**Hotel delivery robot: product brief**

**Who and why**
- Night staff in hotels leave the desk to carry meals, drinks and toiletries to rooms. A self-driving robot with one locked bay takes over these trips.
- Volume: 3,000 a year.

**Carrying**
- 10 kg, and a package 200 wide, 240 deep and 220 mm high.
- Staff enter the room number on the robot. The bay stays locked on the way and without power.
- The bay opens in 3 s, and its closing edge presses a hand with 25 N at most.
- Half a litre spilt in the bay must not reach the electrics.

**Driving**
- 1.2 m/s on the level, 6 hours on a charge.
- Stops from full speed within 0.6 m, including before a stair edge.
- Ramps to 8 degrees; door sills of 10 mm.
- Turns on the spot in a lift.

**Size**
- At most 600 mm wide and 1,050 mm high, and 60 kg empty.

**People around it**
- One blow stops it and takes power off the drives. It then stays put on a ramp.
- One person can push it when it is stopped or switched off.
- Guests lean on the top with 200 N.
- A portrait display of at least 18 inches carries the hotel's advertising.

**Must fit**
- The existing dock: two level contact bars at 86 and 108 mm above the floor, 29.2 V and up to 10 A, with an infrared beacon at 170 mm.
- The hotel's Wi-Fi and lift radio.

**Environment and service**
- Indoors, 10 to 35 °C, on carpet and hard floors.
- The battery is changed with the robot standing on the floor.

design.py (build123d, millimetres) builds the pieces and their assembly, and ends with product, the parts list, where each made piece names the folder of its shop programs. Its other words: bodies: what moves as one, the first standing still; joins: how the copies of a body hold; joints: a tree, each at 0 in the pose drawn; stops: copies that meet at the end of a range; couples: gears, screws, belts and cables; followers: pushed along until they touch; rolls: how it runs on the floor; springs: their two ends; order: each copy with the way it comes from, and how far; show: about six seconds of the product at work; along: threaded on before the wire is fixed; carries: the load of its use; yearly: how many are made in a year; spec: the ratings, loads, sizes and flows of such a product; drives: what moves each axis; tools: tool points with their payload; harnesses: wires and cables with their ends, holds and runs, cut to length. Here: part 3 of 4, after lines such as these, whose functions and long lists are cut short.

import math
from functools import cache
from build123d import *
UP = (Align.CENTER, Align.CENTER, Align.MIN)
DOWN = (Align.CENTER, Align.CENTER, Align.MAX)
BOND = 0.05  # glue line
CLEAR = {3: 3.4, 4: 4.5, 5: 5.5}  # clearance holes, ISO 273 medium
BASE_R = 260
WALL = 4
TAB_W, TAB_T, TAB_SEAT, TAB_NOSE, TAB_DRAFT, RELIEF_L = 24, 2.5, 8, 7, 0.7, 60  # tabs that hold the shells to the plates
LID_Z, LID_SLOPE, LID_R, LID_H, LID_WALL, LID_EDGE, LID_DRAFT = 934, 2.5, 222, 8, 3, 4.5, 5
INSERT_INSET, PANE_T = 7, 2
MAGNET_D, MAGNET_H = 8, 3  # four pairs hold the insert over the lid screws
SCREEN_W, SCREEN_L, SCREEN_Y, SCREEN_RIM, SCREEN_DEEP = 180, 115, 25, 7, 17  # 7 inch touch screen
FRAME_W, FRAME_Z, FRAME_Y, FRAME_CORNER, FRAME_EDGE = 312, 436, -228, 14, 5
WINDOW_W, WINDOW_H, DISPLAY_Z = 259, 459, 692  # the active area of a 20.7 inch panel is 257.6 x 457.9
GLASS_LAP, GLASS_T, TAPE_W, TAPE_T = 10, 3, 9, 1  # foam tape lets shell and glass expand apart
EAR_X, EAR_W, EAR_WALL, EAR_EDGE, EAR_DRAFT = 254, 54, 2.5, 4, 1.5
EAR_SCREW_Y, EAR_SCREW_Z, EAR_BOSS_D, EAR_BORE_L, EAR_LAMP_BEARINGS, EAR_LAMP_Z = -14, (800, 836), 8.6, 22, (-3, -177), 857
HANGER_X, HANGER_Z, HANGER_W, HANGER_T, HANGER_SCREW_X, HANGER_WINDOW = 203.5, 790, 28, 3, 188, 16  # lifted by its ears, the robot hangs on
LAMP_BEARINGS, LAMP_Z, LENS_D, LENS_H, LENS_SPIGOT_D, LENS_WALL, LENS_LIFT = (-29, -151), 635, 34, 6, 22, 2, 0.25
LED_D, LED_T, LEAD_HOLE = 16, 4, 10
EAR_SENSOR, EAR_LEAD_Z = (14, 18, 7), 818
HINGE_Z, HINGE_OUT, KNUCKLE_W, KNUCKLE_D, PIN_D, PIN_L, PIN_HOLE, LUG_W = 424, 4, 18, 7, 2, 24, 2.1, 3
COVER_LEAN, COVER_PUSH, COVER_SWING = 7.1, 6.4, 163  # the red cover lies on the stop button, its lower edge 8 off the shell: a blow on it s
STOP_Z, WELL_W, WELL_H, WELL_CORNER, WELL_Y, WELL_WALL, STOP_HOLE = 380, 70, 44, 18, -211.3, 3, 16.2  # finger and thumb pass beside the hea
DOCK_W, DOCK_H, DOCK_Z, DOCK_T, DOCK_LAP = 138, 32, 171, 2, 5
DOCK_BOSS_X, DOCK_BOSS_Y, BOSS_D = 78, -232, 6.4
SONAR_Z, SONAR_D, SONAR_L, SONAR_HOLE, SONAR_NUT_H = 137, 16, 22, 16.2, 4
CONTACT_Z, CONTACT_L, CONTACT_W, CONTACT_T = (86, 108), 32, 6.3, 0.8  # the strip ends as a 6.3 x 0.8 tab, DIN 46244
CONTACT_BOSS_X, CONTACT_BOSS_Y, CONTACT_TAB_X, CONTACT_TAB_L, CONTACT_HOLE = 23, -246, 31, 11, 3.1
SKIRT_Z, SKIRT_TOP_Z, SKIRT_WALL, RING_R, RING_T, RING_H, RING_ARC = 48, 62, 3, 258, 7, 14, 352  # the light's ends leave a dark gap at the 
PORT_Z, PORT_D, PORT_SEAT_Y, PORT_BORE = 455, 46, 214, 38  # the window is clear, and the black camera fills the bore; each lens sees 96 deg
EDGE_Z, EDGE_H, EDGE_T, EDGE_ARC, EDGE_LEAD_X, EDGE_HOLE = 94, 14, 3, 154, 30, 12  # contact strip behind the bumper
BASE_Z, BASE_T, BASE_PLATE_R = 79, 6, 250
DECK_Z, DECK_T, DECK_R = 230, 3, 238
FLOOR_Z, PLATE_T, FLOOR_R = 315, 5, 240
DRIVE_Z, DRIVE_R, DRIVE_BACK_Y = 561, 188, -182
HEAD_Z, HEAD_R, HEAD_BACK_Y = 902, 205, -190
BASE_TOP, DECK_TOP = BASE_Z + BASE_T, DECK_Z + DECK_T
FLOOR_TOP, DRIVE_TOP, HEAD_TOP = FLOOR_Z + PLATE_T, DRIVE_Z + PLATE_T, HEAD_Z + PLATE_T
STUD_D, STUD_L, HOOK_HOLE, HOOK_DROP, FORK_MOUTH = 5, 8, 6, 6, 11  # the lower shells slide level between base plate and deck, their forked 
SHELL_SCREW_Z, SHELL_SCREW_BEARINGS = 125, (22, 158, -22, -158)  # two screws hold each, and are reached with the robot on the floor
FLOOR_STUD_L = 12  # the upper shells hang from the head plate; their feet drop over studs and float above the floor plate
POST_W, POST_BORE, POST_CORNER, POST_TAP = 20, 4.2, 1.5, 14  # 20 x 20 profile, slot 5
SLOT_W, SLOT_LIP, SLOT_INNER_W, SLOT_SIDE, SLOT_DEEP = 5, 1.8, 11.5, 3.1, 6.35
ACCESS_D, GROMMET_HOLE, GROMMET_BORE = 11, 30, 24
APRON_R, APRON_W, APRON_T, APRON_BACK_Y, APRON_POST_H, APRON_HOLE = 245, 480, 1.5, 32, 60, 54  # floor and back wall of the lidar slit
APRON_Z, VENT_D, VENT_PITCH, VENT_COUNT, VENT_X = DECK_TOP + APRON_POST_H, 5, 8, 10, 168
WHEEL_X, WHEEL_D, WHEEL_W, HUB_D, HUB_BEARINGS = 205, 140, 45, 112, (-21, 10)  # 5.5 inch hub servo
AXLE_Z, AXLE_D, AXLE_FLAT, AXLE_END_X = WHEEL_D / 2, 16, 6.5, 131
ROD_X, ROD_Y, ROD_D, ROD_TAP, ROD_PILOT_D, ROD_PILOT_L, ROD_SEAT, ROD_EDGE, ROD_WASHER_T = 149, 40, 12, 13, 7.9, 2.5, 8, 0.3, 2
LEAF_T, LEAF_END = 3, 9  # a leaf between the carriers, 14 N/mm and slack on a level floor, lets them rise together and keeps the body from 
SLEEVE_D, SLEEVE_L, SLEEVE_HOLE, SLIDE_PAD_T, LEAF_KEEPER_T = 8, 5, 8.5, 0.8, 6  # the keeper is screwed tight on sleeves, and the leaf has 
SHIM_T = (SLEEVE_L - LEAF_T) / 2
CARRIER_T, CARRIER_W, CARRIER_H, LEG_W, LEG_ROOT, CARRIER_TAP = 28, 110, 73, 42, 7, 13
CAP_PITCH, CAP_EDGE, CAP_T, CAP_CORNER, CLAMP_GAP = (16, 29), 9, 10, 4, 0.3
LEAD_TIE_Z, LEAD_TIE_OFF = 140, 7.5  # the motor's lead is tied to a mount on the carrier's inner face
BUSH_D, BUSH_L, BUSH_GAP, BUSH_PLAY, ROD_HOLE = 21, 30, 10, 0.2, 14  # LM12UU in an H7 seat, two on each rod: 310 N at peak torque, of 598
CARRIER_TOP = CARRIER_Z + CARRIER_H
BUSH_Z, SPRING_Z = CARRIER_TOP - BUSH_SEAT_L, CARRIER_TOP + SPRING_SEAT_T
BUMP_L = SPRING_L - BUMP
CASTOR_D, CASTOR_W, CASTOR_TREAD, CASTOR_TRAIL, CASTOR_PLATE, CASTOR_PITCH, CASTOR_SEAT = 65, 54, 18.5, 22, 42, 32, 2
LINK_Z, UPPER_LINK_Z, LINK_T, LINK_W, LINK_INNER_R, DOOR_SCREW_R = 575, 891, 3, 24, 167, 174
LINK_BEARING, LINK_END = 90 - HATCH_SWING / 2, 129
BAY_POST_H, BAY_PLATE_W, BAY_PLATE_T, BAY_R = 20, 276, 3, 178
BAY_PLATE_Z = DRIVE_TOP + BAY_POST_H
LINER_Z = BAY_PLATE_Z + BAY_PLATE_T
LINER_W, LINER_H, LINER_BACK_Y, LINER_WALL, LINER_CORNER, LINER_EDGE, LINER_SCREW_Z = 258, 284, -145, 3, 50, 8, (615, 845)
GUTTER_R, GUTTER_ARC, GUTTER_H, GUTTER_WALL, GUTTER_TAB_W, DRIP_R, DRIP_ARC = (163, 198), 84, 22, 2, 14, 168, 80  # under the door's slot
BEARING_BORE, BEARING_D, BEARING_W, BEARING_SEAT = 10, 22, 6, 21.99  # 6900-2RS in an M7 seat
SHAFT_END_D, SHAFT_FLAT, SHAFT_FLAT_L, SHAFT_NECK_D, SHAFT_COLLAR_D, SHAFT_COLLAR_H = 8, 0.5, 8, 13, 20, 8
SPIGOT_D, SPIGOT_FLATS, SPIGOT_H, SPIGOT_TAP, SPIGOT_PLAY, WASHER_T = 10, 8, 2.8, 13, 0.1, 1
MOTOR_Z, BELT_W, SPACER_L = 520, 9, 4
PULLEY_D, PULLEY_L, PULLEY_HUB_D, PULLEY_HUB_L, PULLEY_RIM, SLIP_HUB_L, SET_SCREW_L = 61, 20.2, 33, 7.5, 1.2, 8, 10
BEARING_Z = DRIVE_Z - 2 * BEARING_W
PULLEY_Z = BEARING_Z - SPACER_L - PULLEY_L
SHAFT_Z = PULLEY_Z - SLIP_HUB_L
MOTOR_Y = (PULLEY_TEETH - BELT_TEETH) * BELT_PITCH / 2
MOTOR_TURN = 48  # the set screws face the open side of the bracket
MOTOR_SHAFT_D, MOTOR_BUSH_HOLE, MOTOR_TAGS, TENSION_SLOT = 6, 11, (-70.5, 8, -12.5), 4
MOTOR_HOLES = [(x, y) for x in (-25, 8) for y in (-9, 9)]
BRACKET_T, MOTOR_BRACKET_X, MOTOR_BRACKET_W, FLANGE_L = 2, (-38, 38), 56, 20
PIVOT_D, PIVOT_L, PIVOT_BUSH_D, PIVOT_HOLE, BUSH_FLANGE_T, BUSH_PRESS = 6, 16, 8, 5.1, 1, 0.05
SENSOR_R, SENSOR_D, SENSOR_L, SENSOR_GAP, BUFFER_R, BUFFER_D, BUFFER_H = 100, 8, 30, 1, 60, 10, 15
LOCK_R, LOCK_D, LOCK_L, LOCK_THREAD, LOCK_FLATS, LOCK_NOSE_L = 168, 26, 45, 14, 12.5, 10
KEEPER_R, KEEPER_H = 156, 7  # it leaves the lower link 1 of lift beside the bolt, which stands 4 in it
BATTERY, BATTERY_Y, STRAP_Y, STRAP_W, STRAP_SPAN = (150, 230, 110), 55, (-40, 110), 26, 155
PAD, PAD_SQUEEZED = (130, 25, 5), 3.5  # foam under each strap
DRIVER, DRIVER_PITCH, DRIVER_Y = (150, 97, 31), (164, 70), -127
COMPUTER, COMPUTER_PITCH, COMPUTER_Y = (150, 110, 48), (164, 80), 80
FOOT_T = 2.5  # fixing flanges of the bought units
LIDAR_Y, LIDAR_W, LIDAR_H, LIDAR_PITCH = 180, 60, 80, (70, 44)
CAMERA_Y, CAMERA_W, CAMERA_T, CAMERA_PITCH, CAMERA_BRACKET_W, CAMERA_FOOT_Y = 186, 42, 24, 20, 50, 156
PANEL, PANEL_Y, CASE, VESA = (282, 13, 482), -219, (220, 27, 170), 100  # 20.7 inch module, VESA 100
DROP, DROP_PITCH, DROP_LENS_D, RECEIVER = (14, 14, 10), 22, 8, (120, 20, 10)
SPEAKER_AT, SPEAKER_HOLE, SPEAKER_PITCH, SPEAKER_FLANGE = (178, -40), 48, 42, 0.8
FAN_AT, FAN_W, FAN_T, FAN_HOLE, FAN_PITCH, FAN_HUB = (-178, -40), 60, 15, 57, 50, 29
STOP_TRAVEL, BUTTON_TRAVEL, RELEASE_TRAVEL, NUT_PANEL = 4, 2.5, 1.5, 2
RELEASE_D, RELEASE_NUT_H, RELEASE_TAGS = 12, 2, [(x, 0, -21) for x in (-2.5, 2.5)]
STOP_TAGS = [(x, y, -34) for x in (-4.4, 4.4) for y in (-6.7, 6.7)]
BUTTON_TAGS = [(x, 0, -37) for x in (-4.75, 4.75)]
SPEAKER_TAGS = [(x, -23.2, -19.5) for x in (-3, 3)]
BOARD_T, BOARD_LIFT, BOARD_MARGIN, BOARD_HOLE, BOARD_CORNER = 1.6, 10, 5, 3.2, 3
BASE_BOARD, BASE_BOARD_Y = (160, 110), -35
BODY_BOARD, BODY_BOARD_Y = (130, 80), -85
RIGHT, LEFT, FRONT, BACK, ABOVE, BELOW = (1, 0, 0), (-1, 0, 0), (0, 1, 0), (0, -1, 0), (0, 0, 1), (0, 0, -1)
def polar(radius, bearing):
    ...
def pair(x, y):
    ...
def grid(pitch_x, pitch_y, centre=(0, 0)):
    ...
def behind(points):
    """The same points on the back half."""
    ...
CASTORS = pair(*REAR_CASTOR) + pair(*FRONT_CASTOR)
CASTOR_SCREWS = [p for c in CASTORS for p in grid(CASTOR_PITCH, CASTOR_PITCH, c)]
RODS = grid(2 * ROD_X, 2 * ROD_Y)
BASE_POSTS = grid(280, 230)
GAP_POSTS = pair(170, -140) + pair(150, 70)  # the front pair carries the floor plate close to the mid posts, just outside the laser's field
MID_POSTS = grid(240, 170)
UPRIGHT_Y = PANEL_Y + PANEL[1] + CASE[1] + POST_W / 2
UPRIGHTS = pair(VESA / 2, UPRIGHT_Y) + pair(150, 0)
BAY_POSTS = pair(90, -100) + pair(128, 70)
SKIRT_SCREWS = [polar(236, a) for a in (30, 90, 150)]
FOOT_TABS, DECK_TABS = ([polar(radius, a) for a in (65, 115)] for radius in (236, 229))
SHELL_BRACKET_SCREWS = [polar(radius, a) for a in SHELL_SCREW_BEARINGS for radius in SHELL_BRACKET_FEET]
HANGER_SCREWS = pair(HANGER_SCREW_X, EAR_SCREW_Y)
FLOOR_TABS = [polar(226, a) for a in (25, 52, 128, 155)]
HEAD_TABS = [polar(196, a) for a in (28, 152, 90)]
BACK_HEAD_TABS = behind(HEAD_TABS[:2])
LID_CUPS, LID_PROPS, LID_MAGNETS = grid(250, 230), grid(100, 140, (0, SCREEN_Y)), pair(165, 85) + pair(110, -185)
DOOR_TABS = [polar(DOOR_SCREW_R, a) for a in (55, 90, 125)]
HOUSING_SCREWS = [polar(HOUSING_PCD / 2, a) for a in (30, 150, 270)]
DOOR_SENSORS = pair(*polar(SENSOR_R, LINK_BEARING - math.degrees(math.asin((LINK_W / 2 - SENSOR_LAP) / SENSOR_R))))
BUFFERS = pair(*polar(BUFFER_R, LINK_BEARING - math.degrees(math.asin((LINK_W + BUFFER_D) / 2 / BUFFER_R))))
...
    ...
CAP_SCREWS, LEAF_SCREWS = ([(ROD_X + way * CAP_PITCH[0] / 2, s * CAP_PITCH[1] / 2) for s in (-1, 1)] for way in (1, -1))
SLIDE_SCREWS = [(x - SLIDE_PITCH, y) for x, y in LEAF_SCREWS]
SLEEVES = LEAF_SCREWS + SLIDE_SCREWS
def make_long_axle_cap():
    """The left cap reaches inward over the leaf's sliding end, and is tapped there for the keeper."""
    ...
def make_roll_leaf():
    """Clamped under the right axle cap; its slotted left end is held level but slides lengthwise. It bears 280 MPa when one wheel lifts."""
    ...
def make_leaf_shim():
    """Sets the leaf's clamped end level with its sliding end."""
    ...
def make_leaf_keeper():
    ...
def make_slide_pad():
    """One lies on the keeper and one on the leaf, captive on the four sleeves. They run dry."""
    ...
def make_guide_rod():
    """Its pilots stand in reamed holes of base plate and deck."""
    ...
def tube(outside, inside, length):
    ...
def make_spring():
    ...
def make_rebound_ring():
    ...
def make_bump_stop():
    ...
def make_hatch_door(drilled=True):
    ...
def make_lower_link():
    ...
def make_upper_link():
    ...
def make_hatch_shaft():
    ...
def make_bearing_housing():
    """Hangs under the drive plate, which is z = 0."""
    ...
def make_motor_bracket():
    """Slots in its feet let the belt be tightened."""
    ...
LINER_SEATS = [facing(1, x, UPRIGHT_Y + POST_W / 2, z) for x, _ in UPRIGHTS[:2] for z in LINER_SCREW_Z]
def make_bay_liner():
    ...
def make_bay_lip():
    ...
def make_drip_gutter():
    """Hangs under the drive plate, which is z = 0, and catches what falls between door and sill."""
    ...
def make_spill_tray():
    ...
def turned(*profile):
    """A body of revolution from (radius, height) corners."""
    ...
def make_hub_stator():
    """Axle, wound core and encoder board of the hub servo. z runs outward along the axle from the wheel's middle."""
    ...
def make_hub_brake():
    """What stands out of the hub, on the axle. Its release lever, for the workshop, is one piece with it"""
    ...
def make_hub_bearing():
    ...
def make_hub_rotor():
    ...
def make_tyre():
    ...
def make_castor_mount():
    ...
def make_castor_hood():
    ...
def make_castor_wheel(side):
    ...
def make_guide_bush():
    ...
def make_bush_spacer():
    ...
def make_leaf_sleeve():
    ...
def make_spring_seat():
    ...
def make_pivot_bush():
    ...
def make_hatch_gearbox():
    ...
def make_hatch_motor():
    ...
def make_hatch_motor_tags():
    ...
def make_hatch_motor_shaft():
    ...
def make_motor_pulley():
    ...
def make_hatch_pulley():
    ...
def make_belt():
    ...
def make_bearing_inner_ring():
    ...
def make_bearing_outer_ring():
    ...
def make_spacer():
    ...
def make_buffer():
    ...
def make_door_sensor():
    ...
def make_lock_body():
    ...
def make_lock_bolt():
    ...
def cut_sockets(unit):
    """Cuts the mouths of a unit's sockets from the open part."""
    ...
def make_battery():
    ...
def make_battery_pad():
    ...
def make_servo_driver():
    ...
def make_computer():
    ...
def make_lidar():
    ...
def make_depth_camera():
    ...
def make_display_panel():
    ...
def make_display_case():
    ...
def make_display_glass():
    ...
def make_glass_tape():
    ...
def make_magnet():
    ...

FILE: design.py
def make_touch_screen():
    with BuildPart() as screen:
        with BuildSketch():
            RectangleRounded(SCREEN_W, SCREEN_L, 6)
        extrude(amount=PANE_T)
        with BuildSketch():
            RectangleRounded(SCREEN_W - 2 * SCREEN_RIM, SCREEN_L - 2 * SCREEN_RIM, 2)
        extrude(amount=PANE_T - SCREEN_DEEP)
        cut_sockets("Touch screen")
    return screen.part


def make_drop_sensor():
    with BuildPart() as sensor:
        with BuildSketch():
            RectangleRounded(DROP_PITCH + 8, DROP[1], 3)
            pierce((pair(DROP_PITCH / 2, 0), CLEAR[3]))
        extrude(amount=FOOT_T)
        Box(*DROP, align=UP)
        Cylinder(DROP_LENS_D / 2, 4, align=DOWN)
        cut_sockets("Drop sensor")
    return sensor.part


def make_sonar():
    with BuildPart() as sonar:
        add(turned((0, -SONAR_L), (SONAR_D / 2 - 0.5, -SONAR_L), (SONAR_D / 2, 1 - SONAR_L), (SONAR_D / 2, 0), (SONAR_D / 2 + 2, 0), (SONAR_D / 2 + 1.5, 1.5), (SONAR_D / 2 - 1, 1.5), (SONAR_D / 2 - 1, 1), (0, 1)))
        cut_sockets("Sonar")
    return sonar.part


def make_dock_receiver():
    with BuildPart() as receiver:
        with BuildSketch():
            SlotCenterToCenter(2 * DOCK_BOSS_X, 12)
            pierce((pair(DOCK_BOSS_X, 0), CONTACT_HOLE))
        extrude(amount=FOOT_T)
        Box(*RECEIVER, align=UP)
        with GridLocations(45, 0, 3, 1):  # infrared eyes
            Cylinder(5, 14, align=DOWN)
        cut_sockets("Dock receiver")
    return receiver.part


def bent_band(inner, thickness, height, arc):
    """A strip bent round the body's axis, with its middle at the front."""
    with BuildPart() as band:
        with BuildSketch(Plane.XZ.rotated((0, 0, 90 - arc / 2))):
            with Locations((inner, 0)):
                Rectangle(thickness, height, align=Align.MIN)
        revolve(axis=Axis.Z, revolution_arc=arc)
    return band.part


def make_light_ring():
    return bent_band(RING_R - RING_T, RING_T, RING_H, RING_ARC)


def make_safety_edge():
    return bent_band(BASE_R + BOND, EDGE_T, EDGE_H, EDGE_ARC)


def make_led_disc():
    with BuildPart() as led:
        Cylinder(LED_D / 2, LED_T, align=UP)
        cut_sockets("LED disc")
    return led.part


def make_ear_sensor():
    with BuildPart() as sensor:
        Box(*EAR_SENSOR, align=DOWN)
        fillet(sensor.edges().filter_by(Axis.Z), 2)
        with GridLocations(0, 8, 1, 2):  # sender and receiver
            Hole(2.5, 1)
        cut_sockets("Ear sensor")
    return sensor.part


def make_stop_body():
    return turned((0, -9.5), (8, -9.5), (8, 0), (10, 0), (10, 4), (9, 5), (6.7, 5), (6.7, 0.2), (0, 0.2))


def make_stop_head():
    with BuildPart() as head:
        add(turned((0, 0.2 + STOP_TRAVEL), (6.55, 0.2 + STOP_TRAVEL), (6.55, 13), (15, 13), (15, 27), (0, 27)))
        fillet(head.edges().group_by(Axis.Z)[-1], 7)
    return head.part


def make_stop_nut():
    with BuildPart() as ring:
        add(turned((8, -6), (10, -6), (10, -NUT_PANEL), (8, -NUT_PANEL)))
        with PolarLocations(10, 12):
            Hole(1)
    return ring.part


def make_stop_contacts():
    with BuildPart() as contacts:
        with Locations((0, 0, -9.5)):
            Box(20, 20, 6, align=DOWN)
            Box(17.3, 17.8, 18.5, align=DOWN)
        with Locations(*STOP_TAGS):
            Box(2.8, 0.5, 6, align=UP)
    return contacts.part


def make_button_body():
    with BuildPart() as body:
        add(turned((0, -30), (8.5, -30), (8.5, -16), (9.5, -16), (9.5, 0), (11, 0), (11, 1.2), (10.2, 2), (7.35, 2), (7.35, -3), (0, -3)))
        with Locations(*BUTTON_TAGS):
            Box(0.5, 2.8, 7, align=UP)
    return body.part


def make_button_cap():
    return turned((0, BUTTON_TRAVEL - 3), (7.25, BUTTON_TRAVEL - 3), (7.25, 2), (7, 2.3), (0, 2.3))


def make_button_nut():
    with BuildPart() as nut:
        with Locations((0, 0, -NUT_PANEL - 3)):
            add(make_nut(19, 22, 3))
    return nut.part


def make_release_body():
    with BuildPart() as body:
        add(turned((0, -16), (5, -16), (5, -11), (RELEASE_D / 2, -11), (RELEASE_D / 2, 0), (7, 0), (7, 1), (6.5, 1.5), (4.3, 1.5), (4.3, -3), (0, -3)))
        with Locations(*RELEASE_TAGS):
            Box(0.5, 2, 5, align=UP)
    return body.part


def make_release_cap():
    return turned((0, RELEASE_TRAVEL - 3), (4.2, RELEASE_TRAVEL - 3), (4.2, 3.7), (3.9, 4), (0, 4))


def make_speaker_frame():
    with BuildPart() as frame:
        with BuildSketch():
            Circle(26)
            with GridLocations(SPEAKER_PITCH, SPEAKER_PITCH, 2, 2):
                Circle(CLEAR[3])
            make_hull()
            pierce(([(0, 0)], 45), (grid(SPEAKER_PITCH, SPEAKER_PITCH), CLEAR[3]))
        extrude(amount=SPEAKER_FLANGE)
        add(turned((0, -32), (19, -32), (19, -29), (8, -29), (8, -21), (19, -21), (19, -18), (22, -18), (23.4, 0), (22.5, 0), (21.1, -17.2), (0, -17.2)))
        with Locations((0, 0, -8.6)), PolarLocations(22, 4):  # windows behind the cone
            Box(12, 20, 9, mode=Mode.SUBTRACT)
    return frame.part


def make_speaker_magnet():
    return turned((10, -29), (20, -29), (20, -21), (10, -21))


def make_speaker_cone():
    back = [(0, -11.7), (4.3, -12.5), (8.6, -14.7), (17.8, SPEAKER_FLANGE), (19.2, 2.2), (20.6, 2.2), (22, SPEAKER_FLANGE)]
    return turned(*back, (25.5, SPEAKER_FLANGE), (25.5, 2), (23, 2), (23, 1.2), *((r, z + 0.4) for r, z in reversed(back)))


def make_speaker_terminals():
    with BuildPart() as terminals:
        with Locations((0, -20.5, -18)):
            Box(10, 2.8, 1, align=DOWN)
        with Locations(*SPEAKER_TAGS):
            Box(2.4, 4.1, 0.5, align=(Align.CENTER, Align.MIN, Align.MIN))
    return terminals.part


def make_fan_frame():
    with BuildPart() as frame:
        with BuildSketch():
            RectangleRounded(FAN_W, FAN_W, 4)
            pierce(([(0, 0)], FAN_HOLE), (grid(FAN_PITCH, FAN_PITCH), 4.3))
        extrude(amount=FAN_T)
        Cylinder(FAN_HUB / 2, 2.4, align=UP)
        with PolarLocations(21, 3):  # struts
            Box(17, 3.8, 2.4, align=UP)
    return frame.part


def make_fan_rotor():
    with BuildPart() as rotor:
        with Locations((0, 0, 8.65)):
            Cylinder(FAN_HUB / 2, 11.7)
            with PolarLocations(19.5, 7):
                Box(14, 14, 1, rotation=(40, 0, 0))
    return rotor.part


def make_grommet(panel):
    bore, hole, lip = GROMMET_BORE / 2, GROMMET_HOLE / 2, 2
    return turned((bore, -lip), (hole + lip, -lip), (hole + lip, 0), (hole, 0), (hole, panel), (hole + lip, panel), (hole + lip, panel + lip), (bore, panel + lip))


def make_tie_mount():
    with BuildPart() as mount:
        Box(8, 7, 4, align=UP)
        Box(4, 7, 2.8, align=UP, mode=Mode.SUBTRACT)
        with BuildSketch():
            RectangleRounded(19, 19, 2)
        extrude(amount=1.2)
    return mount.part


# ======== Circuit boards, bare

def bare_board(size, centre_y, posts):
    with BuildPart() as board:
        with BuildSketch():
            RectangleRounded(*size, BOARD_CORNER)
            pierce(([(x, y - centre_y) for x, y in posts], BOARD_HOLE))
        extrude(amount=BOARD_T)
    return board.part


def make_base_board():
    return bare_board(BASE_BOARD, BASE_BOARD_Y, BASE_BOARD_POSTS)


def make_body_board():
    return bare_board(BODY_BOARD, BODY_BOARD_Y, BODY_BOARD_POSTS)


# ======== Fasteners. Machine screws and set screws carry a thread-locking patch

def socket_screw(profile, key, top):
    with BuildPart() as screw:
        add(turned(*profile))
        with BuildSketch(Plane.XY.offset(top)):
            RegularPolygon(key / 2, 6, major_radius=False)
        extrude(amount=-0.55 * key, mode=Mode.SUBTRACT)
    return screw.part


def shank(d, length):
    return [(0, -length), (0.4 * d, -length), (d / 2, 0.1 * d - length)]


def make_button_screw(d, length):
    head, height, key = 1.9 * d, 0.55 * d, {3: 2, 4: 2.5, 5: 3}[d]  # ISO 7380
    return socket_screw([*shank(d, length), (d / 2, 0), (head / 2, 0), (head / 2, 0.2 * height), (0.41 * head, 0.68 * height), (0.27 * head, height), (0, height)], key, height)


def make_cap_screw(d, length):
    head = 1.5 * d + 1  # ISO 4762
    return socket_screw([*shank(d, length), (d / 2, 0), (head / 2, 0), (head / 2, 0.9 * d), (head / 2 - 0.1 * d, d), (0, d)], d - 1, d)


def make_sunk_screw(d, length):
    return socket_screw([*shank(d, length), (d / 2, -0.62 * d), (1.12 * d, 0), (0, 0)], 2.5, 0)  # ISO 10642


def make_set_screw(d, length):
    return socket_screw([*shank(d, length), (d / 2, 0), (0, 0)], d / 2, 0)  # ISO 4026


def make_pivot_screw():
    top = PIVOT_L + 4.5  # ISO 7379
    return socket_screw([*shank(5, 9.5), (2.5, -2.4), (1.9, -2.4), (1.9, 0), (PIVOT_D / 2, 0), (PIVOT_D / 2, PIVOT_L), (5, PIVOT_L), (5, top), (0, top)], 3, top)


def make_tapping_screw(d, length):
    head, height = {2.9: (5.5, 2.4), 4.2: (8, 3.5)}[d]
    with BuildPart() as screw:
        add(turned((0, -length), (d / 2, 0.8 * d - length), (d / 2, 0), (head / 2, 0), (head / 2, 0.6 * height), (0.35 * head, height), (0, height)))
        with Locations((0, 0, height)), PolarLocations(0, 2, angular_range=180):
            Box(head / 2, 0.7, height, mode=Mode.SUBTRACT)
    return screw.part


def make_nut(d, flats, height):
    with BuildPart() as nut:
        with BuildSketch():
            RegularPolygon(flats / 2, 6, major_radius=False)
            Circle(d / 2, mode=Mode.SUBTRACT)
        extrude(amount=height)
    return nut.part


def make_lock_nut():
    with BuildPart() as nut:  # ISO 7040 M5
        add([make_nut(5, 8, 4.7), turned((2.5, 4.7), (3.75, 4.7), (3.2, 6.2), (2.5, 6.2))])
    return nut.part


def make_standoff(d, flats, height):
    with BuildPart() as standoff:
        add(make_nut(d, flats, height), rotation=(0, 0, 30))
        with Locations((0, 0, -2 * d)):
            Cylinder(d / 2, height, align=UP)
    return standoff.part


def make_slot_nut():
    with BuildPart() as nut:
        with BuildSketch(Plane.YZ.offset(-4)):
            right = [(2.7, -3.7), (4, -2.4), (4, 0), (2.4, 0), (2.4, 0.8)]
            Polygon(*right, *((-y, z) for y, z in reversed(right)), align=None)
        extrude(amount=11.5)
        with Locations((5.9, 0, -3.5)):
            Sphere(1)  # sprung ball
        Hole(4 / 2)
    return nut.part


def make_washer():
    return tube(15, 5.3, WASHER_T)  # ISO 7093 M5


def make_rod_washer():
    return tube(15, 5.3, ROD_WASHER_T)  # DIN 7349 M5


def make_display_washer():
    return tube(12, 4.3, WASHER_T)  # ISO 7093 M4


def make_stud(length):
    return turned((0, 0), (STUD_D / 2, 0), (STUD_D / 2, length - 0.6), (STUD_D / 2 - 0.6, length), (0, length))


def make_hinge_pin():
    with BuildPart() as pin:
        Cylinder(PIN_D / 2, PIN_L, align=UP)
        chamfer(pin.edges().filter_by(GeomType.CIRCLE), 0.2)
    return pin.part


# ======== Where the pieces stand. Of a pair, the right one comes first.

def over(points, z):
    return [Location((x, y, z)) for x, y in points]


def under(points, z):
    return [Location((x, y, z), (180, 0, 0)) for x, y in points]


SIDES = [Location(), Location((0, 0, 0), (0, 0, 180))]
WHEELS = [side * Plane((WHEEL_X, 0, AXLE_Z), BELOW, RIGHT).location for side in SIDES]
GUIDES = [side * Pos(ROD_X, y) for side in SIDES for y in (-ROD_Y, ROD_Y)]
SWIVELS = [place * Rot(0, 0, -90) for place in over(CASTORS, BASE_Z)]
CAP_Z = AXLE_Z - AXLE_FLAT - CAP_T
LEAF_Z, SLEEVE_Z = CAP_Z - SHIM_T - LEAF_T, CAP_Z - SLEEVE_L
LEAF_KEEPER_Z = SLEEVE_Z - LEAF_KEEPER_T
LEAD_TIES = [Plane((s * (ROD_X - CARRIER_T / 2), 0, LEAD_TIE_Z), ABOVE, (-s, 0, 0)) for s in (1, -1)]
MOTOR_PULLEY = Location((0, MOTOR_Y, PULLEY_Z), (0, 0, MOTOR_TURN))
VESA_SEATS = [facing(1, x, UPRIGHT_Y + POST_W / 2, z) for x, z in grid(VESA, VESA, (0, DISPLAY_Z))]
CONTACTS = [Plane((0, CONTACT_BOSS_Y, z), RIGHT, FRONT).location for z in CONTACT_Z]
SPEAKER = Location((*SPEAKER_AT, FLOOR_Z)) * Rot(0, 0, 90) * Rot(180, 0, 0)
LATCH = Location((*LOCK_AT, DRIVE_Z), (0, 0, LINK_BEARING))
COVER = HINGE.location * Rot(0, 0, -COVER_LEAN) * HINGE.location.inverse()
DROP_BRACKETS = [Pos(0, 0, FLOOR_TOP) * foot for foot in BEAM_FEET]
HANGERS = [Pos(0, EAR_SCREW_Y, HEAD_TOP) * side for side in SIDES]
HANGER_SEATS = [Plane((HANGER_X - HANGER_T, 0, z - HEAD_TOP), z_dir=LEFT).location for z in EAR_SCREW_Z]
EAR_PANES = [side * wall.offset(-EAR_WALL - BOND - PANE_T).location for side in SIDES for wall in EAR_WINDOW_PLANES]
PLACES = {  # of the units that have sockets
    "Battery": over([(0, BATTERY_Y)], BASE_TOP),
    "Servo driver": over([(0, DRIVER_Y)], BASE_TOP),
    "Drop sensor": over(DROPS, BASE_TOP) + [place * DROP_SEAT.location for place in DROP_BRACKETS],
    "Sonar": [on_skin(bearing, SONAR_Z).location for bearing in (90, -90)],
    "Dock receiver": [Plane((0, DOCK_BOSS_Y, DOCK_Z), LEFT, FRONT).location],
    "Lidar": over([(0, LIDAR_Y)], DECK_TOP),
    "Computer": over([(0, COMPUTER_Y)], FLOOR_TOP),
    "Depth camera": [facing(1, 0, CAMERA_Y, PORT_Z).location],
    "Display case": [Location((0, PANEL_Y + PANEL[1], DISPLAY_Z))],
    "Touch screen": [LID_PLANE.location * Pos(0, SCREEN_Y, LID_H + BOND)],
    "LED disc": [lamp.offset(LENS_LIFT + 0.5 - BOND - LED_T).location for lamp in LAMPS] + [lamp.offset(BOND).location for lamp in EAR_LAMPS],
    "Ear sensor": [place * Pos(0, 0, -BOND) for place in EAR_PANES],
}


def set_screws(hub, shaft):
    """One bears on the shaft's flat, the other a quarter turn on."""
    return [hub * Plane((0, 0, PULLEY_HUB_L / 2), z_dir=way).offset(shaft / 2 - flat + SET_SCREW_L).location for way, flat in ((RIGHT, SHAFT_FLAT), (FRONT, 0))]


SET_SCREWS = set_screws(Location((0, 0, SHAFT_Z)), SHAFT_END_D) + set_screws(MOTOR_PULLEY, MOTOR_SHAFT_D)
FIXINGS = {  # each set of screws: its size, and where the heads bear
    "castors": ("Screw M4x6", under(CASTOR_SCREWS, BASE_Z - CASTOR_SEAT)),
    "rod feet": ("Screw M5x16", under(RODS, BASE_Z - ROD_WASHER_T)),
    "rod heads": ("Screw M5x12", over(RODS, DECK_TOP + ROD_WASHER_T)),
    "right cap": ("Cap screw M5x20", under(CAP_SCREWS, CAP_Z)),
    "left cap": ("Cap screw M5x20", under(behind(CAP_SCREWS), CAP_Z)),
    "right leaf": ("Cap screw M5x25", under(LEAF_SCREWS, LEAF_Z)),
    "left leaf": ("Cap screw M5x30", under(behind(LEAF_SCREWS), LEAF_KEEPER_Z)),
    "leaf keeper": ("Cap screw M5x20", under(behind(SLIDE_SCREWS), LEAF_KEEPER_Z)),
    "base post feet": ("Screw M5x16", under(BASE_POSTS, BASE_Z)),
    "base post heads": ("Screw M5x12", over(BASE_POSTS, DECK_TOP)),
    "gap post feet": ("Screw M5x12", under(GAP_POSTS, DECK_Z)),
    "gap post heads": ("Screw M5x16", over(GAP_POSTS, FLOOR_TOP)),
    "mid post feet": ("Screw M5x16", under(MID_POSTS, FLOOR_Z)),
    "mid post heads": ("Screw M5x16", over(MID_POSTS, DRIVE_TOP)),
    "upright feet": ("Screw M5x16", under(UPRIGHTS, DRIVE_Z)),
    "upright heads": ("Screw M5x16", over(UPRIGHTS, HEAD_TOP)),
    "straps": ("Screw M4x8", over(STRAP_SCREWS, BASE_TOP + BRACKET_T)),
    "driver": ("Screw M4x8", over(DRIVER_SCREWS, BASE_TOP + FOOT_T)),
    "drop sensors": ("Screw M3x6", over(DROP_SCREWS, BASE_TOP + FOOT_T)),
    **{f"drop sensor {k}": ("Screw M3x6", [PLACES["Drop sensor"][k - 1] * seat for seat in over(pair(DROP_PITCH / 2, 0), FOOT_T)]) for k in (4, 5)},
    "drop brackets": ("Screw M4x8", over(DROP_BRACKET_SCREWS, FLOOR_TOP + BRACKET_T)),
    "apron": ("Screw M4x8", over(APRON_POSTS, APRON_Z + APRON_T)),
    "gutter": ("Screw M4x8", under(GUTTER_SCREWS, DRIVE_Z - GUTTER_WALL)),
    "lidar": ("Screw M3x6", over(LIDAR_SCREWS, DECK_TOP + FOOT_T)),
    "base board": ("Screw M3x6", over(BASE_BOARD_POSTS, DECK_TOP + BOARD_LIFT + BOARD_T)),
    "body board": ("Screw M3x6", over(BODY_BOARD_POSTS, FLOOR_TOP + BOARD_LIFT + BOARD_T)),
    "computer": ("Screw M4x8", over(COMPUTER_SCREWS, FLOOR_TOP + FOOT_T)),
    "speaker": ("Screw M3x6", under(SPEAKER_SCREWS, FLOOR_Z - SPEAKER_FLANGE)),
    "fan": ("Screw M4x20", over(FAN_SCREWS, FLOOR_TOP + FAN_T)),
    "camera": ("Screw M3x6", [facing(-1, x, CAMERA_Y - BRACKET_T, z).location for x, z in pair(CAMERA_PITCH / 2, PORT_Z)]),
    "camera bracket": ("Screw M4x8", over(CAMERA_FEET, FLOOR_TOP + BRACKET_T)),
    "housing": ("Screw M4x12", over(HOUSING_SCREWS, DRIVE_TOP)),
    "hatch motor": ("Screw M3x6", over([(x, y + MOTOR_Y) for x, y in MOTOR_HOLES], MOTOR_Z + BRACKET_T)),
    "motor bracket": ("Screw M4x8", under([(x, y + MOTOR_Y) for x, y in MOTOR_FEET], DRIVE_Z - BRACKET_T)),
    "link": ("Screw M5x12", over([(0, 0)], LINK_Z + LINK_T + WASHER_T)),
    "door foot": ("Screw M3x6", under(DOOR_TABS, LINK_Z - TAB_T)),
    "door head": ("Screw M3x6", over(DOOR_TABS, UPPER_LINK_Z + LINK_T + TAB_T)),
    "bay plate": ("Sunk screw M4x10", over(BAY_POSTS, LINER_Z)),
    "keeper": ("Sunk screw M4x10", over([KEEPER_AT], LINER_Z)),
    "display": ("Screw M4x25", [seat.offset(WASHER_T).location for seat in VESA_SEATS]),

    "liner": ("Screw M4x8", [seat.offset(TAB_T).location for seat in LINER_SEATS]),
    "skirts": ("Screw M4x8", under(SKIRT_SCREWS + behind(SKIRT_SCREWS), BASE_Z - TAB_T)),
    "shell brackets": ("Screw M4x8", over(SHELL_BRACKET_SCREWS, BASE_TOP + BRACKET_T)),
    "lower front": ("Shell screw M4x8", [seat.location for seat in SHELL_SCREWS[:2]]),
    "lower back": ("Shell screw M4x8", [seat.location for seat in SHELL_SCREWS[2:]]),
    "hangers": ("Screw M5x8", over(HANGER_SCREWS, HEAD_TOP + HANGER_T)),
    "back shell head": ("Screw M4x8", over(BACK_HEAD_TABS, HEAD_TOP + TAB_T)),
    "front shell head": ("Screw M4x8", over(HEAD_TABS, HEAD_TOP + TAB_T)),
    "lid": ("Screw M4x8", over(LID_CUPS, HEAD_TOP + TAB_T)),
    "contacts": ("Tapping screw 2.9x9.5", [seat.offset(CONTACT_T).location for seat in CONTACT_SCREWS]),
    "dock receiver": ("Tapping screw 2.9x9.5", [seat.offset(FOOT_T).location for seat in DOCK_SCREWS]),
    "right ear": ("Tapping screw 4.2x45", [HANGERS[0] * seat for seat in HANGER_SEATS]),
    "left ear": ("Tapping screw 4.2x45", [HANGERS[1] * seat for seat in HANGER_SEATS]),
}


def seats(screw):
    return [place for size, places in FIXINGS.values() if size == screw for place in places]


if __name__ == "__main__":
    skirt, lamp_lens, ear_window, ear_pane, led_disc = make_skirt(), make_lamp_lens(), make_ear_window(), make_ear_pane(), make_led_disc()
    base_post, gap_post, mid_post, rear_upright, side_upright = make_base_post(), make_gap_post(), make_mid_post(), make_rear_upright(), make_side_upright()
    wheel_carrier, guide_rod, guide_bush = make_wheel_carrier(), make_guide_rod(), make_guide_bush()
    slide_pad, leaf_sleeve, sleeve_screw = make_slide_pad(), make_leaf_sleeve(), make_cap_screw(5, 30)
    spring, rebound_ring, bump_stop = make_spring(), make_rebound_ring(), make_bump_stop()
    hub_stator, hub_bearing, hub_rotor, tyre = make_hub_stator(), make_hub_bearing(), make_hub_rotor(), make_tyre()
    castor_mount, castor_hood, castor_left_wheel, castor_right_wheel = make_castor_mount(), make_castor_hood(), make_castor_wheel(1), make_castor_wheel(-1)
    battery_strap, charge_contact, drop_sensor, sonar = make_battery_strap(), make_charge_contact(), make_drop_sensor(), make_sonar()
    inner_ring, outer_ring, door_sensor, buffer = make_bearing_inner_ring(), make_bearing_outer_ring(), make_door_sensor(), make_buffer()
    deck_grommet, plate_grommet, slot_nut, sensor_nut = make_grommet(DECK_T), make_grommet(PLATE_T), make_slot_nut(), make_nut(SENSOR_D, 13, 4)
    board_standoff, bay_standoff, tie_mount = make_standoff(3, 5.5, BOARD_LIFT), make_standoff(4, 7, BAY_POST_H), make_tie_mount()
    m3x6, m4x6, m4x8, m4x12, m4x20 = make_button_screw(3, 6), make_button_screw(4, 6), make_button_screw(4, 8), make_button_screw(4, 12), make_button_screw(4, 20)
    m4x25, m5x12, m5x16, rod_washer = make_button_screw(4, 25), make_button_screw(5, 12), make_button_screw(5, 16), make_rod_washer()
    cap_screw, sunk_screw, set_screw = make_cap_screw(5, 20), make_sunk_screw(4, 10), make_set_screw(5, SET_SCREW_L)
    stud, magnet, battery_pad, display_washer, sonar_nut = make_stud(STUD_L), make_magnet(), make_battery_pad(), make_display_washer(), make_nut(SONAR_D, 19, SONAR_NUT_H)
    boss_screw, ear_screw, floor_stud, apron_standoff = make_tapping_screw(2.9, 9.5), make_tapping_screw(4.2, 45), make_stud(FLOOR_STUD_L), make_standoff(4, 7, APRON_POST_H)
    hub_brake, bush_spacer, spring_seat, drop_bracket, ear_sensor = make_hub_brake(), make_bush_spacer(), make_spring_seat(), make_drop_bracket(), make_ear_sensor()
    ear_hanger, shell_bracket, leaf_screw, m5x8 = make_ear_hanger(), make_shell_bracket(), make_cap_screw(5, 25), make_button_screw(5, 8)
    assembly = Compound(children=[
        Location((0, 0, BASE_Z)) * make_base_plate(),  # Base plate-1
        Location((0, 0, DECK_Z)) * make_deck(),  # Deck-1
        Location((0, 0, FLOOR_Z)) * make_floor_plate(),  # Floor plate-1
        Location((0, 0, DRIVE_Z)) * make_drive_plate(),  # Drive plate-1
        Location((0, 0, BAY_PLATE_Z)) * make_bay_plate(),  # Bay plate-1
        Location((0, 0, HEAD_Z)) * make_head_plate(),  # Head plate-1
        *[place * base_post for place in over(BASE_POSTS, BASE_TOP)],  # Base post
        *[place * gap_post for place in over(GAP_POSTS, DECK_TOP)],  # Gap post
        *[place * mid_post for place in over(MID_POSTS, FLOOR_TOP)],  # Mid post
        *[place * rear_upright for place in over(UPRIGHTS[:2], DRIVE_TOP)],  # Rear upright
        *[place * side_upright for place in over(UPRIGHTS[2:], DRIVE_TOP)],  # Side upright
        *[place * castor_mount for place in SWIVELS],  # Castor mount
        *[place * castor_hood for place in SWIVELS],  # Castor hood
        *[place * castor_left_wheel for place in SWIVELS],  # Castor left wheel
        *[place * castor_right_wheel for place in SWIVELS],  # Castor right wheel
        *[place * Pos(0, 0, BASE_TOP) * guide_rod for place in GUIDES],  # Guide rod
        *[place * Pos(0, 0, BASE_TOP) * rebound_ring for place in GUIDES],  # Rebound ring
        *[place * Pos(0, 0, DECK_Z - BUMP_L) * bump_stop for place in GUIDES],  # Bump stop
        *[place * Pos(0, 0, SPRING_Z) * spring for place in GUIDES],  # Spring
        *[place * Pos(0, 0, CARRIER_TOP) * spring_seat for place in GUIDES],  # Spring seat
        *[place * Pos(0, 0, BUSH_Z + k * (BUSH_L + BUSH_GAP)) * guide_bush for place in GUIDES for k in range(2)],  # Guide bush
        *[place * Pos(0, 0, BUSH_Z + BUSH_L) * bush_spacer for place in GUIDES],  # Bush spacer
        *[side * Pos(ROD_X, 0, AXLE_Z) * wheel_carrier for side in SIDES],  # Wheel carrier
        SIDES[0] * Pos(ROD_X, 0, CAP_Z) * make_axle_cap(),  # Axle cap-1
        SIDES[1] * Pos(ROD_X, 0, CAP_Z) * make_long_axle_cap(),  # Long axle cap-1
        Location((0, 0, LEAF_Z)) * make_roll_leaf(),  # Roll leaf-1
        Location((LEAF_SCREWS[0][0], 0, LEAF_Z + LEAF_T)) * make_leaf_shim(),  # Leaf shim-1
        SIDES[1] * Pos(ROD_X, 0, LEAF_KEEPER_Z) * make_leaf_keeper(),  # Leaf keeper-1
        *[SIDES[1] * Pos(ROD_X, 0, z) * slide_pad for z in (SLEEVE_Z, LEAF_Z + LEAF_T)],  # Slide pad
        *[place * leaf_sleeve for place in over(behind(SLEEVES), SLEEVE_Z)],  # Leaf sleeve
        *[place * hub_stator for place in WHEELS],  # Hub stator
        *[place * Pos(0, 0, -WHEEL_W / 2 - 0.5) * hub_brake for place in WHEELS],  # Hub brake
        *[place * Pos(0, 0, z) * hub_bearing for place in WHEELS for z in HUB_BEARINGS],  # Hub bearing
        *[place * hub_rotor for place in WHEELS],  # Hub rotor
        *[place * tyre for place in WHEELS],  # Tyre
        Location() * make_lower_back_shell(),  # Lower back shell-1
        Location() * make_lower_front_shell(),  # Lower front shell-1
        *[Location((0, 0, BASE_TOP), (0, 0, bearing)) * shell_bracket for bearing in SHELL_SCREW_BEARINGS],  # Shell bracket
        Location() * make_upper_back_shell(),  # Upper back shell-1
        Location() * make_upper_front_shell(),  # Upper front shell-1
        Location() * make_hatch_surround(),  # Hatch surround-1
        Location() * make_lid(),  # Lid-1
        LID_PLANE.offset(LID_H).location * make_top_insert(),  # Top insert-1
        *[seat.offset(BOND + k * MAGNET_H).location * magnet for k in range(2) for seat in MAGNET_SEATS],  # Magnet
        *[side * skirt for side in SIDES],  # Skirt
        Location((0, 0, SKIRT_TOP_Z), (0, 0, 180)) * make_light_ring(),  # Light ring-1
        Location() * make_bumper(),  # Bumper-1
        Location((0, 0, EDGE_Z - EDGE_H / 2)) * make_safety_edge(),  # Safety edge-1
        Location() * make_right_ear(),  # Right ear-1
        Location() * make_left_ear(),  # Left ear-1
        *[place * ear_hanger for place in HANGERS],  # Ear hanger
        *[place * ear_window for place in EAR_PANES],  # Ear window
        *[place * ear_sensor for place in PLACES["Ear sensor"]],  # Ear sensor
        *[side * EAR_LIGHT_PLANE.offset(-EAR_WALL - BOND - PANE_T).location * ear_pane for side in SIDES],  # Ear pane
        *[lamp.offset(LENS_LIFT).location * lamp_lens for lamp in LAMPS],  # Lamp lens
        *[place * led_disc for place in PLACES["LED disc"]],  # LED disc
        Location() * make_dock_window(),  # Dock window-1
        facing(1, 0, PORT_SEAT_Y + BOND, PORT_Z).location * make_camera_window(),  # Camera window-1
        Location((0, FRAME_Y + WALL, DISPLAY_Z)) * make_glass_tape(),  # Glass tape-1
        Location((0, FRAME_Y + WALL + TAPE_T, DISPLAY_Z)) * make_display_glass(),  # Display glass-1
        COVER * make_stop_cover(),  # Stop cover-1
        HINGE.offset(-PIN_L / 2).location * make_hinge_pin(),  # Hinge pin-1
        STOP.location * make_stop_body(),  # Stop button body-1
        STOP.location * make_stop_head(),  # Stop button head-1
        STOP.offset(NUT_PANEL - WELL_WALL).location * make_stop_nut(),  # Stop button nut-1
        STOP.location * make_stop_contacts(),  # Stop button contacts-1
        BUTTON.location * make_button_body(),  # Power button body-1
        BUTTON.location * make_button_cap(),  # Power button cap-1
        BUTTON.offset(NUT_PANEL - WALL - 0.3).location * make_button_nut(),  # Power button nut-1
        RELEASE.location * make_release_body(),  # Release button body-1
        RELEASE.location * make_release_cap(),  # Release button cap-1
        RELEASE.offset(-WELL_WALL - RELEASE_NUT_H).location * make_nut(RELEASE_D, 14, RELEASE_NUT_H),  # Release button nut-1
        *[place * charge_contact for place in CONTACTS],  # Charge contact
        Location() * make_bay_liner(),  # Bay liner-1
        Location() * make_bay_lip(),  # Bay lip-1
        Location((0, 0, LINER_Z + LINER_WALL)) * make_spill_tray(),  # Spill tray-1
        Location((0, 0, DRIVE_Z)) * make_drip_gutter(),  # Drip gutter-1
        Location() * make_hatch_door(),  # Hatch door-1
        Location((0, 0, LINK_Z)) * make_lower_link(),  # Lower link-1
        Location((0, 0, UPPER_LINK_Z)) * make_upper_link(),  # Upper link-1
        Location((0, 0, SHAFT_Z)) * make_hatch_shaft(),  # Hatch shaft-1
        Location((0, 0, DRIVE_Z)) * make_bearing_housing(),  # Bearing housing-1
        *[Location((0, 0, BEARING_Z + k * BEARING_W)) * inner_ring for k in range(2)],  # Bearing inner ring
        *[Location((0, 0, BEARING_Z + k * BEARING_W)) * outer_ring for k in range(2)],  # Bearing outer ring
        Location((0, 0, BEARING_Z - SPACER_L)) * make_spacer(),  # Spacer-1
        Location((0, 0, SHAFT_Z)) * make_hatch_pulley(),  # Hatch pulley-1
        MOTOR_PULLEY * make_motor_pulley(),  # Motor pulley-1
        Location((0, 0, PULLEY_Z + (PULLEY_HUB_L + PULLEY_L) / 2)) * make_belt(),  # Belt-1
        Location((0, MOTOR_Y, MOTOR_Z)) * make_motor_bracket(),  # Motor bracket-1
        Location((0, MOTOR_Y, MOTOR_Z)) * make_hatch_gearbox(),  # Hatch gearbox-1
        Location((0, MOTOR_Y, MOTOR_Z)) * make_hatch_motor(),  # Hatch motor-1
        Location((0, MOTOR_Y, MOTOR_Z)) * make_hatch_motor_tags(),  # Hatch motor tags-1
        Location((0, MOTOR_Y, MOTOR_Z), (0, 0, MOTOR_TURN)) * make_hatch_motor_shaft(),  # Hatch motor shaft-1
        LATCH * make_lock_body(),  # Lock body-1
        LATCH * make_lock_bolt(),  # Lock bolt-1
        Location((*LOCK_AT, DRIVE_TOP)) * make_nut(LOCK_THREAD, 19, 4),  # Lock nut-1
        Location((*KEEPER_AT, BAY_PLATE_Z - KEEPER_H)) * make_nut(4, 7, KEEPER_H),  # Link keeper-1
        Location((0, 0, LINK_Z + LINK_T)) * make_washer(),  # Washer-1
        *[place * rod_washer for place in under(RODS, BASE_Z) + over(RODS, DECK_TOP)],  # Rod washer
        Location((0, 0, HEAD_TOP)) * make_pivot_bush(),  # Pivot bush-1
        Location((0, 0, UPPER_LINK_Z + LINK_T)) * make_pivot_screw(),  # Pivot screw-1
        Location((0, 0, UPPER_LINK_Z), (180, 0, 0)) * make_lock_nut(),  # Pivot nut-1
        *[place * door_sensor for place in over(DOOR_SENSORS, LINK_Z - SENSOR_GAP)],  # Door sensor
        *[place * sensor_nut for place in under(DOOR_SENSORS, DRIVE_Z)],  # Sensor nut
        *[place * buffer for place in over(BUFFERS, DRIVE_TOP) + over(BATTERY_BUFFERS, BASE_TOP)],  # Buffer
        PLACES["Battery"][0] * make_battery(),  # Battery-1
        *[Location((0, y, BASE_TOP)) * battery_strap for y in STRAP_Y],  # Battery strap
        *[Location((0, y, BASE_TOP + BATTERY[2] + PAD_SQUEEZED)) * battery_pad for y in STRAP_Y],  # Battery pad
        PLACES["Servo driver"][0] * make_servo_driver(),  # Servo driver-1
        PLACES["Computer"][0] * make_computer(),  # Computer-1
        Location((0, BASE_BOARD_Y, DECK_TOP + BOARD_LIFT)) * make_base_board(),  # Base board-1
        Location((0, BODY_BOARD_Y, FLOOR_TOP + BOARD_LIFT)) * make_body_board(),  # Body board-1
        PLACES["Lidar"][0] * make_lidar(),  # Lidar-1
        Location((0, 0, APRON_Z), (0, 0, 90)) * make_lidar_apron(),  # Lidar apron-1
        *[place * apron_standoff for place in over(APRON_POSTS, DECK_TOP)],  # Apron standoff
        PLACES["Depth camera"][0] * make_depth_camera(),  # Depth camera-1
        Location((0, CAMERA_Y, FLOOR_TOP), (0, 0, 90)) * make_camera_bracket(),  # Camera bracket-1
        *[place * drop_sensor for place in PLACES["Drop sensor"]],  # Drop sensor
        *[place * drop_bracket for place in DROP_BRACKETS],  # Drop bracket
        *[place * sonar for place in PLACES["Sonar"]],  # Sonar
        *[place * Pos(0, 0, -WALL - SONAR_NUT_H - 0.25) * sonar_nut for place in PLACES["Sonar"]],  # Sonar nut
        PLACES["Dock receiver"][0] * make_dock_receiver(),  # Dock receiver-1
        PLACES["Display case"][0] * make_display_case(),  # Display case-1
        PLACES["Display case"][0] * make_display_panel(),  # Display panel-1
        PLACES["Touch screen"][0] * make_touch_screen(),  # Touch screen-1
        SPEAKER * make_speaker_frame(),  # Speaker frame-1
        SPEAKER * make_speaker_magnet(),  # Speaker magnet-1
        SPEAKER * make_speaker_cone(),  # Speaker cone-1
        SPEAKER * make_speaker_terminals(),  # Speaker terminals-1
        Location((*FAN_AT, FLOOR_TOP)) * make_fan_frame(),  # Fan frame-1
        Location((*FAN_AT, FLOOR_TOP)) * make_fan_rotor(),  # Fan rotor-1
        *[place * deck_grommet for place in over(DECK_GROMMETS, DECK_Z)],  # Deck grommet
        *[place * plate_grommet for place in over(FLOOR_GROMMETS, FLOOR_Z) + over([RISER], DRIVE_Z) + over([RISER], HEAD_Z)],  # Plate grommet
        *[Location((x, y, DECK_Z), (180, 0, turn)) * tie_mount for x, y, turn in TIE_MOUNTS],  # Tie mount
        *[seat.location * tie_mount for seat in LEAD_TIES],  # Tie mount
        Location((*RING_TIE, BASE_Z), (180, 0, 90)) * tie_mount,  # Tie mount-6
        *[place * board_standoff for place in over(BASE_BOARD_POSTS, DECK_TOP) + over(BODY_BOARD_POSTS, FLOOR_TOP)],  # Board standoff
        *[place * bay_standoff for place in over(BAY_POSTS, DRIVE_TOP)],  # Bay standoff
        *[seat.offset(-SLOT_LIP).location * Rot(0, 0, 90) * slot_nut for seat in LINER_SEATS],  # Slot nut
        *[place * stud for place in under(DECK_TABS + behind(DECK_TABS), DECK_TOP)],  # Stud
        *[place * floor_stud for place in over(FLOOR_TABS + behind(FLOOR_TABS), FLOOR_Z) + over(FOOT_TABS + behind(FOOT_TABS), BASE_Z)],  # Floor stud
        *[seat.location * display_washer for seat in VESA_SEATS],  # Display washer
        *[place * m3x6 for place in seats("Screw M3x6")],  # Screw M3x6
        *[place * m4x6 for place in seats("Screw M4x6")],  # Screw M4x6
        *[place * m4x8 for place in seats("Screw M4x8")],  # Screw M4x8
        *[place * m4x12 for place in seats("Screw M4x12")],  # Screw M4x12
        *[place * m4x20 for place in seats("Screw M4x20")],  # Screw M4x20
        *[place * m4x25 for place in seats("Screw M4x25")],  # Screw M4x25
        *[place * m4x8 for place in seats("Shell screw M4x8")],  # Shell screw M4x8
        *[place * m5x8 for place in seats("Screw M5x8")],  # Screw M5x8
        *[place * m5x12 for place in seats("Screw M5x12")],  # Screw M5x12
        *[place * m5x16 for place in seats("Screw M5x16")],  # Screw M5x16
        *[place * cap_screw for place in seats("Cap screw M5x20")],  # Cap screw M5x20
        *[place * leaf_screw for place in seats("Cap screw M5x25")],  # Cap screw M5x25
        *[place * sleeve_screw for place in seats("Cap screw M5x30")],  # Cap screw M5x30
        *[place * sunk_screw for place in seats("Sunk screw M4x10")],  # Sunk screw M4x10
        *[place * set_screw for place in SET_SCREWS],  # Set screw M5x10
        *[place * boss_screw for place in seats("Tapping screw 2.9x9.5")],  # Tapping screw 2.9x9.5
        *[place * ear_screw for place in seats("Tapping screw 4.2x45")],  # Tapping screw 4.2x45
    ])


# ======== Parts list

def copies(piece, *numbers):
    return [f"{piece}-{k}" for k in numbers]


def first(count, piece):
    return copies(piece, *range(1, count + 1))


def screws(role):
    """The copies of one set of screws."""
    size = FIXINGS[role][0]
    roles = [name for name, (other, places) in FIXINGS.items() if other == size for _ in places]
    return [f"{size}-{k}" for k, name in enumerate(roles, 1) if name == role]


def made(material, finish, *names):
    return {name: {"folder": name.lower().replace(" ", "_"), "material": material, "finish": finish} for name in names}


def bought(name, material, finish, grams, *threads):
    return {"bought": name, "material": material, "finish": finish, "grams": grams} | ({"threads": list(threads)} if threads else {})


def thread(male, d, pitch, start, end, x=0, y=0):
    return {"male": male, "d": d, "pitch": pitch, "from": [x, y, start], "to": [x, y, end]}


HUB_SERVO = "hub servo motor 5.5 inch, 24 V 150 W, 5 N m, 1024-line encoder, axle 16 with flat, spring-applied brake 24 V 12 W, 6 N m, with hand release"
CASTOR = "twin-wheel castor 65, plate 42 x 42, 50 kg, with polyurethane treads"
GEAR_MOTOR = "worm gear motor 24 V 10 rpm, 1 N m, 46 x 32, shaft 6 mm"
LOCK = "solenoid latch bolt 12 V 4 W, continuous duty, sprung out, keyed bevelled bolt 8, stroke 7, bolt switch, release collar, nose M14 x 1 with flats, 1000 N across"
SONAR = "ultrasonic range sensor 5 V 15 mA, barrel M16 x 1 with nut"
HUB_THREADS = [{"male": False, "d": 5, "pitch": 0.8, "from": [*polar(SHAFT_END_D / 2, a), PULLEY_HUB_L / 2], "to": [*polar(PULLEY_HUB_D / 2, a), PULLEY_HUB_L / 2]} for a in (0, 90)]
STOP_BUTTON = "emergency stop button 16 mm, 30 mm head, latching, pull to release, 2 NC"
POWER_BUTTON = "panel push button 19 mm, momentary, flush, 5 A"
RELEASE_BUTTON = "panel push button 12 mm, momentary, raised, 36 V 2 A"
DISPLAY = "open-frame display 20.7 inch, 12 V 18 W, HDMI, VESA 100"

LOUDSPEAKER = "full-range loudspeaker 52 x 52 x 32, 8 ohm, 5 W"
FAN = "axial fan 60 x 60 x 15, 12 V, 28 m3/h"
PIECES = {
    **made("ABS", "#f4f5f8 paint", "Upper back shell", "Upper front shell", "Lower back shell", "Lower front shell", "Lid", "Skirt", "Right ear", "Left ear"),
    **made("PC-ABS", "#f4f5f8 paint", "Hatch surround"),
    **made("ABS", "#b4b6ba paint", "Hatch door"),
    **made("ABS", "#d9dadd plastic", "Bay liner", "Bay lip"),
    **made("ABS", "#e0203c plastic", "Stop cover"),
    **made("PP", "dark grey plastic", "Spill tray", "Drip gutter"),
    **made("PC", "black plastic", "Dock window"),
    **made("PC", "#50dcf5 plastic", "Lamp lens"),
    **made("acrylic", "#9c9da4 plastic", "Top insert"),
    **made("acrylic", "#23262e plastic", "Ear window"),
    **made("acrylic", "clear", "Camera window"),
    **made("acrylic", "#b9c8ff plastic", "Ear pane"),
    **made("rubber NBR", "#b9bbc0 plastic", "Bumper"),
    **made("rubber NBR", "black rubber", "Rebound ring", "Bump stop"),
    **made("mild steel S235", "black paint", "Base plate", "Deck"),
    **made("mild steel S235", "zinc steel", "Axle cap", "Long axle cap", "Leaf keeper", "Lower link", "Upper link", "Ear hanger"),
    **made("steel DC01", "zinc steel", "Battery strap", "Motor bracket", "Camera bracket", "Drop bracket", "Shell bracket", "Leaf shim"),
    **made("aluminium 5052-H32", "black paint", "Lidar apron"),
    **made("aluminium 5052-H32", "aluminium", "Floor plate", "Drive plate", "Bay plate", "Head plate"),
    **made("aluminium 6063-T6", "aluminium", "Base post", "Mid post", "Rear upright", "Side upright"),
    **made("aluminium 6063-T6", "black anodised", "Gap post"),  # the front pair stands in the dark of the lidar slit
    **made("aluminium 6061-T6", "aluminium", "Wheel carrier", "Bearing housing"),
    **made("stainless steel 303", "stainless steel", "Hatch shaft"),
    **made("hardened shaft steel", "ground steel", "Guide rod"),
    **made("spring steel", "steel", "Spring"),
    **made("spring steel", "zinc steel", "Roll leaf"),
    **made("UHMW-PE", "black plastic", "Slide pad"),
    **made("brass C260", "nickel", "Charge contact"),
    **made("FR4", "green plastic", "Base board", "Body board"),
    "Hub stator": bought(HUB_SERVO, "steel", "steel", 1150),
    "Hub brake": bought(HUB_SERVO, "steel", "blackened steel", 580),
    "Hub bearing": bought(HUB_SERVO, "steel", "steel", 39),
    "Hub rotor": bought(HUB_SERVO, "aluminium", "dark grey paint", 1150),
    "Tyre": bought(HUB_SERVO, "rubber", "black rubber", 320),
    "Castor mount": bought(CASTOR, "zinc steel", "zinc steel", 57.4),
    "Castor hood": bought(CASTOR, "pa6", "black plastic", 45),
    "Castor left wheel": bought(CASTOR, "pa6", "black plastic", 33),
    "Castor right wheel": bought(CASTOR, "pa6", "black plastic", 33),
    "Guide bush": bought("linear ball bush 12 x 21 x 30, standard, 410 N", "bearing steel", "ground steel", 32),
    "Bush spacer": bought("spacer sleeve 16 x 20 x 10, aluminium", "aluminium", "aluminium", 3.1),
    "Leaf sleeve": bought("spacer sleeve 5.3 x 8 x 5, steel", "steel", "zinc steel", 1.1),
    "Spring seat": {"bought": "ISO7089 M14"},
    "Pivot bush": bought("flanged plain bush 6 x 8 x 6, flange 12, plastic", "filled pa6 with solid lubricant", "dark grey plastic", 0.28),
    "Hatch motor": bought(GEAR_MOTOR, "nickel steel", "nickel", 52),
    "Hatch motor tags": bought(GEAR_MOTOR, "brass", "brass", 0.22),
    "Hatch gearbox": bought(GEAR_MOTOR, "zinc alloy", "zinc alloy", 95, *(thread(False, 3, 0.5, 0, -5, x, y) for x, y in MOTOR_HOLES)),
    "Hatch motor shaft": bought(GEAR_MOTOR, "steel", "steel", 8.6),
    "Motor pulley": bought("timing pulley HTD 3M, 60 teeth, 9 mm belt, bore 6", "aluminium 6061", "aluminium", 101, *HUB_THREADS),
    "Hatch pulley": bought("timing pulley HTD 3M, 60 teeth, 9 mm belt, bore 8, on a slip hub set to 1.2 N m", "aluminium 6061", "aluminium", 135, *HUB_THREADS),  # hub and pulley are one piece
    "Belt": bought("timing belt round-tooth 3 mm, 9 wide, endless, 405 long, 135 teeth", "rubber", "black rubber", 8) | {"flexible": True},
    "Lock body": bought(LOCK, "zinc steel", "zinc steel", 135, thread(True, LOCK_THREAD, 1, 0, LOCK_NOSE_L)),
    "Lock bolt": bought(LOCK, "stainless steel 303", "stainless steel", 16),
    "Lock nut": bought(LOCK, "zinc steel", "zinc steel", 5, thread(False, LOCK_THREAD, 1, 0, 4)),
    "Link keeper": bought("hexagon standoff M4 x 7, tapped through, 7 across flats, brass", "brass", "brass", 1.8, thread(False, 4, 0.7, KEEPER_H, 0)),
    "Bearing inner ring": {"bought": "BEARING 6900"},
    "Bearing outer ring": {"bought": "BEARING 6900"},
    "Spacer": bought("spacer sleeve 8.2 x 13 x 4, steel", "steel", "zinc steel", 2.5),
    "Buffer": bought("rubber stop buffer 10 x 15, stud M4 x 5", "rubber", "black rubber", 2.5, thread(True, 4, 0.7, 0, -PLATE_T)),
    "Battery": bought("LiFePO4 battery pack 25.6 V 24 Ah, 25 A, 50 A peak, with protection board, thermistor and charge gauge on CAN", "abs", "#2f5fa8 plastic", 5800),
    "Battery pad": bought("self-adhesive EPDM foam strip 25 x 5", "foam", "black rubber", 2),
    "Servo driver": bought("two-channel servo driver 24 V, 2 x 15 A, CAN in and out, two quick-stop inputs, two brake outputs with a 24 V forced-release input", "aluminium", "black paint", 480),
    "Computer": bought("fanless embedded computer 9-36 V 25 W with Wi-Fi, 4G, CAN, three USB 3 ports of 0.9 A, inertial unit and audio amplifier", "aluminium", "dark grey paint", 950),
    "Lidar": bought("single-plane lidar 25 m, 5 V 2.5 W, USB", "pc", "black plastic", 250),
    "Depth camera": bought("stereo depth camera 42 x 42, 5 V 2 W, USB", "aluminium", "black paint", 60, *(thread(False, 3, 0.5, 0, 5, x) for x, _ in pair(CAMERA_PITCH / 2, 0))),
    "Drop sensor": bought("infrared time-of-flight drop sensor, 2 degree beam, range 2 m, 250 Hz, distance as pulse width, open collector, 5-24 V 30 mA", "abs", "black plastic", 4),
    "Ear sensor": bought("infrared proximity sensor, range 0.5 m, open collector, 5-24 V 15 mA, JST ZH socket", "abs", "black plastic", 3),
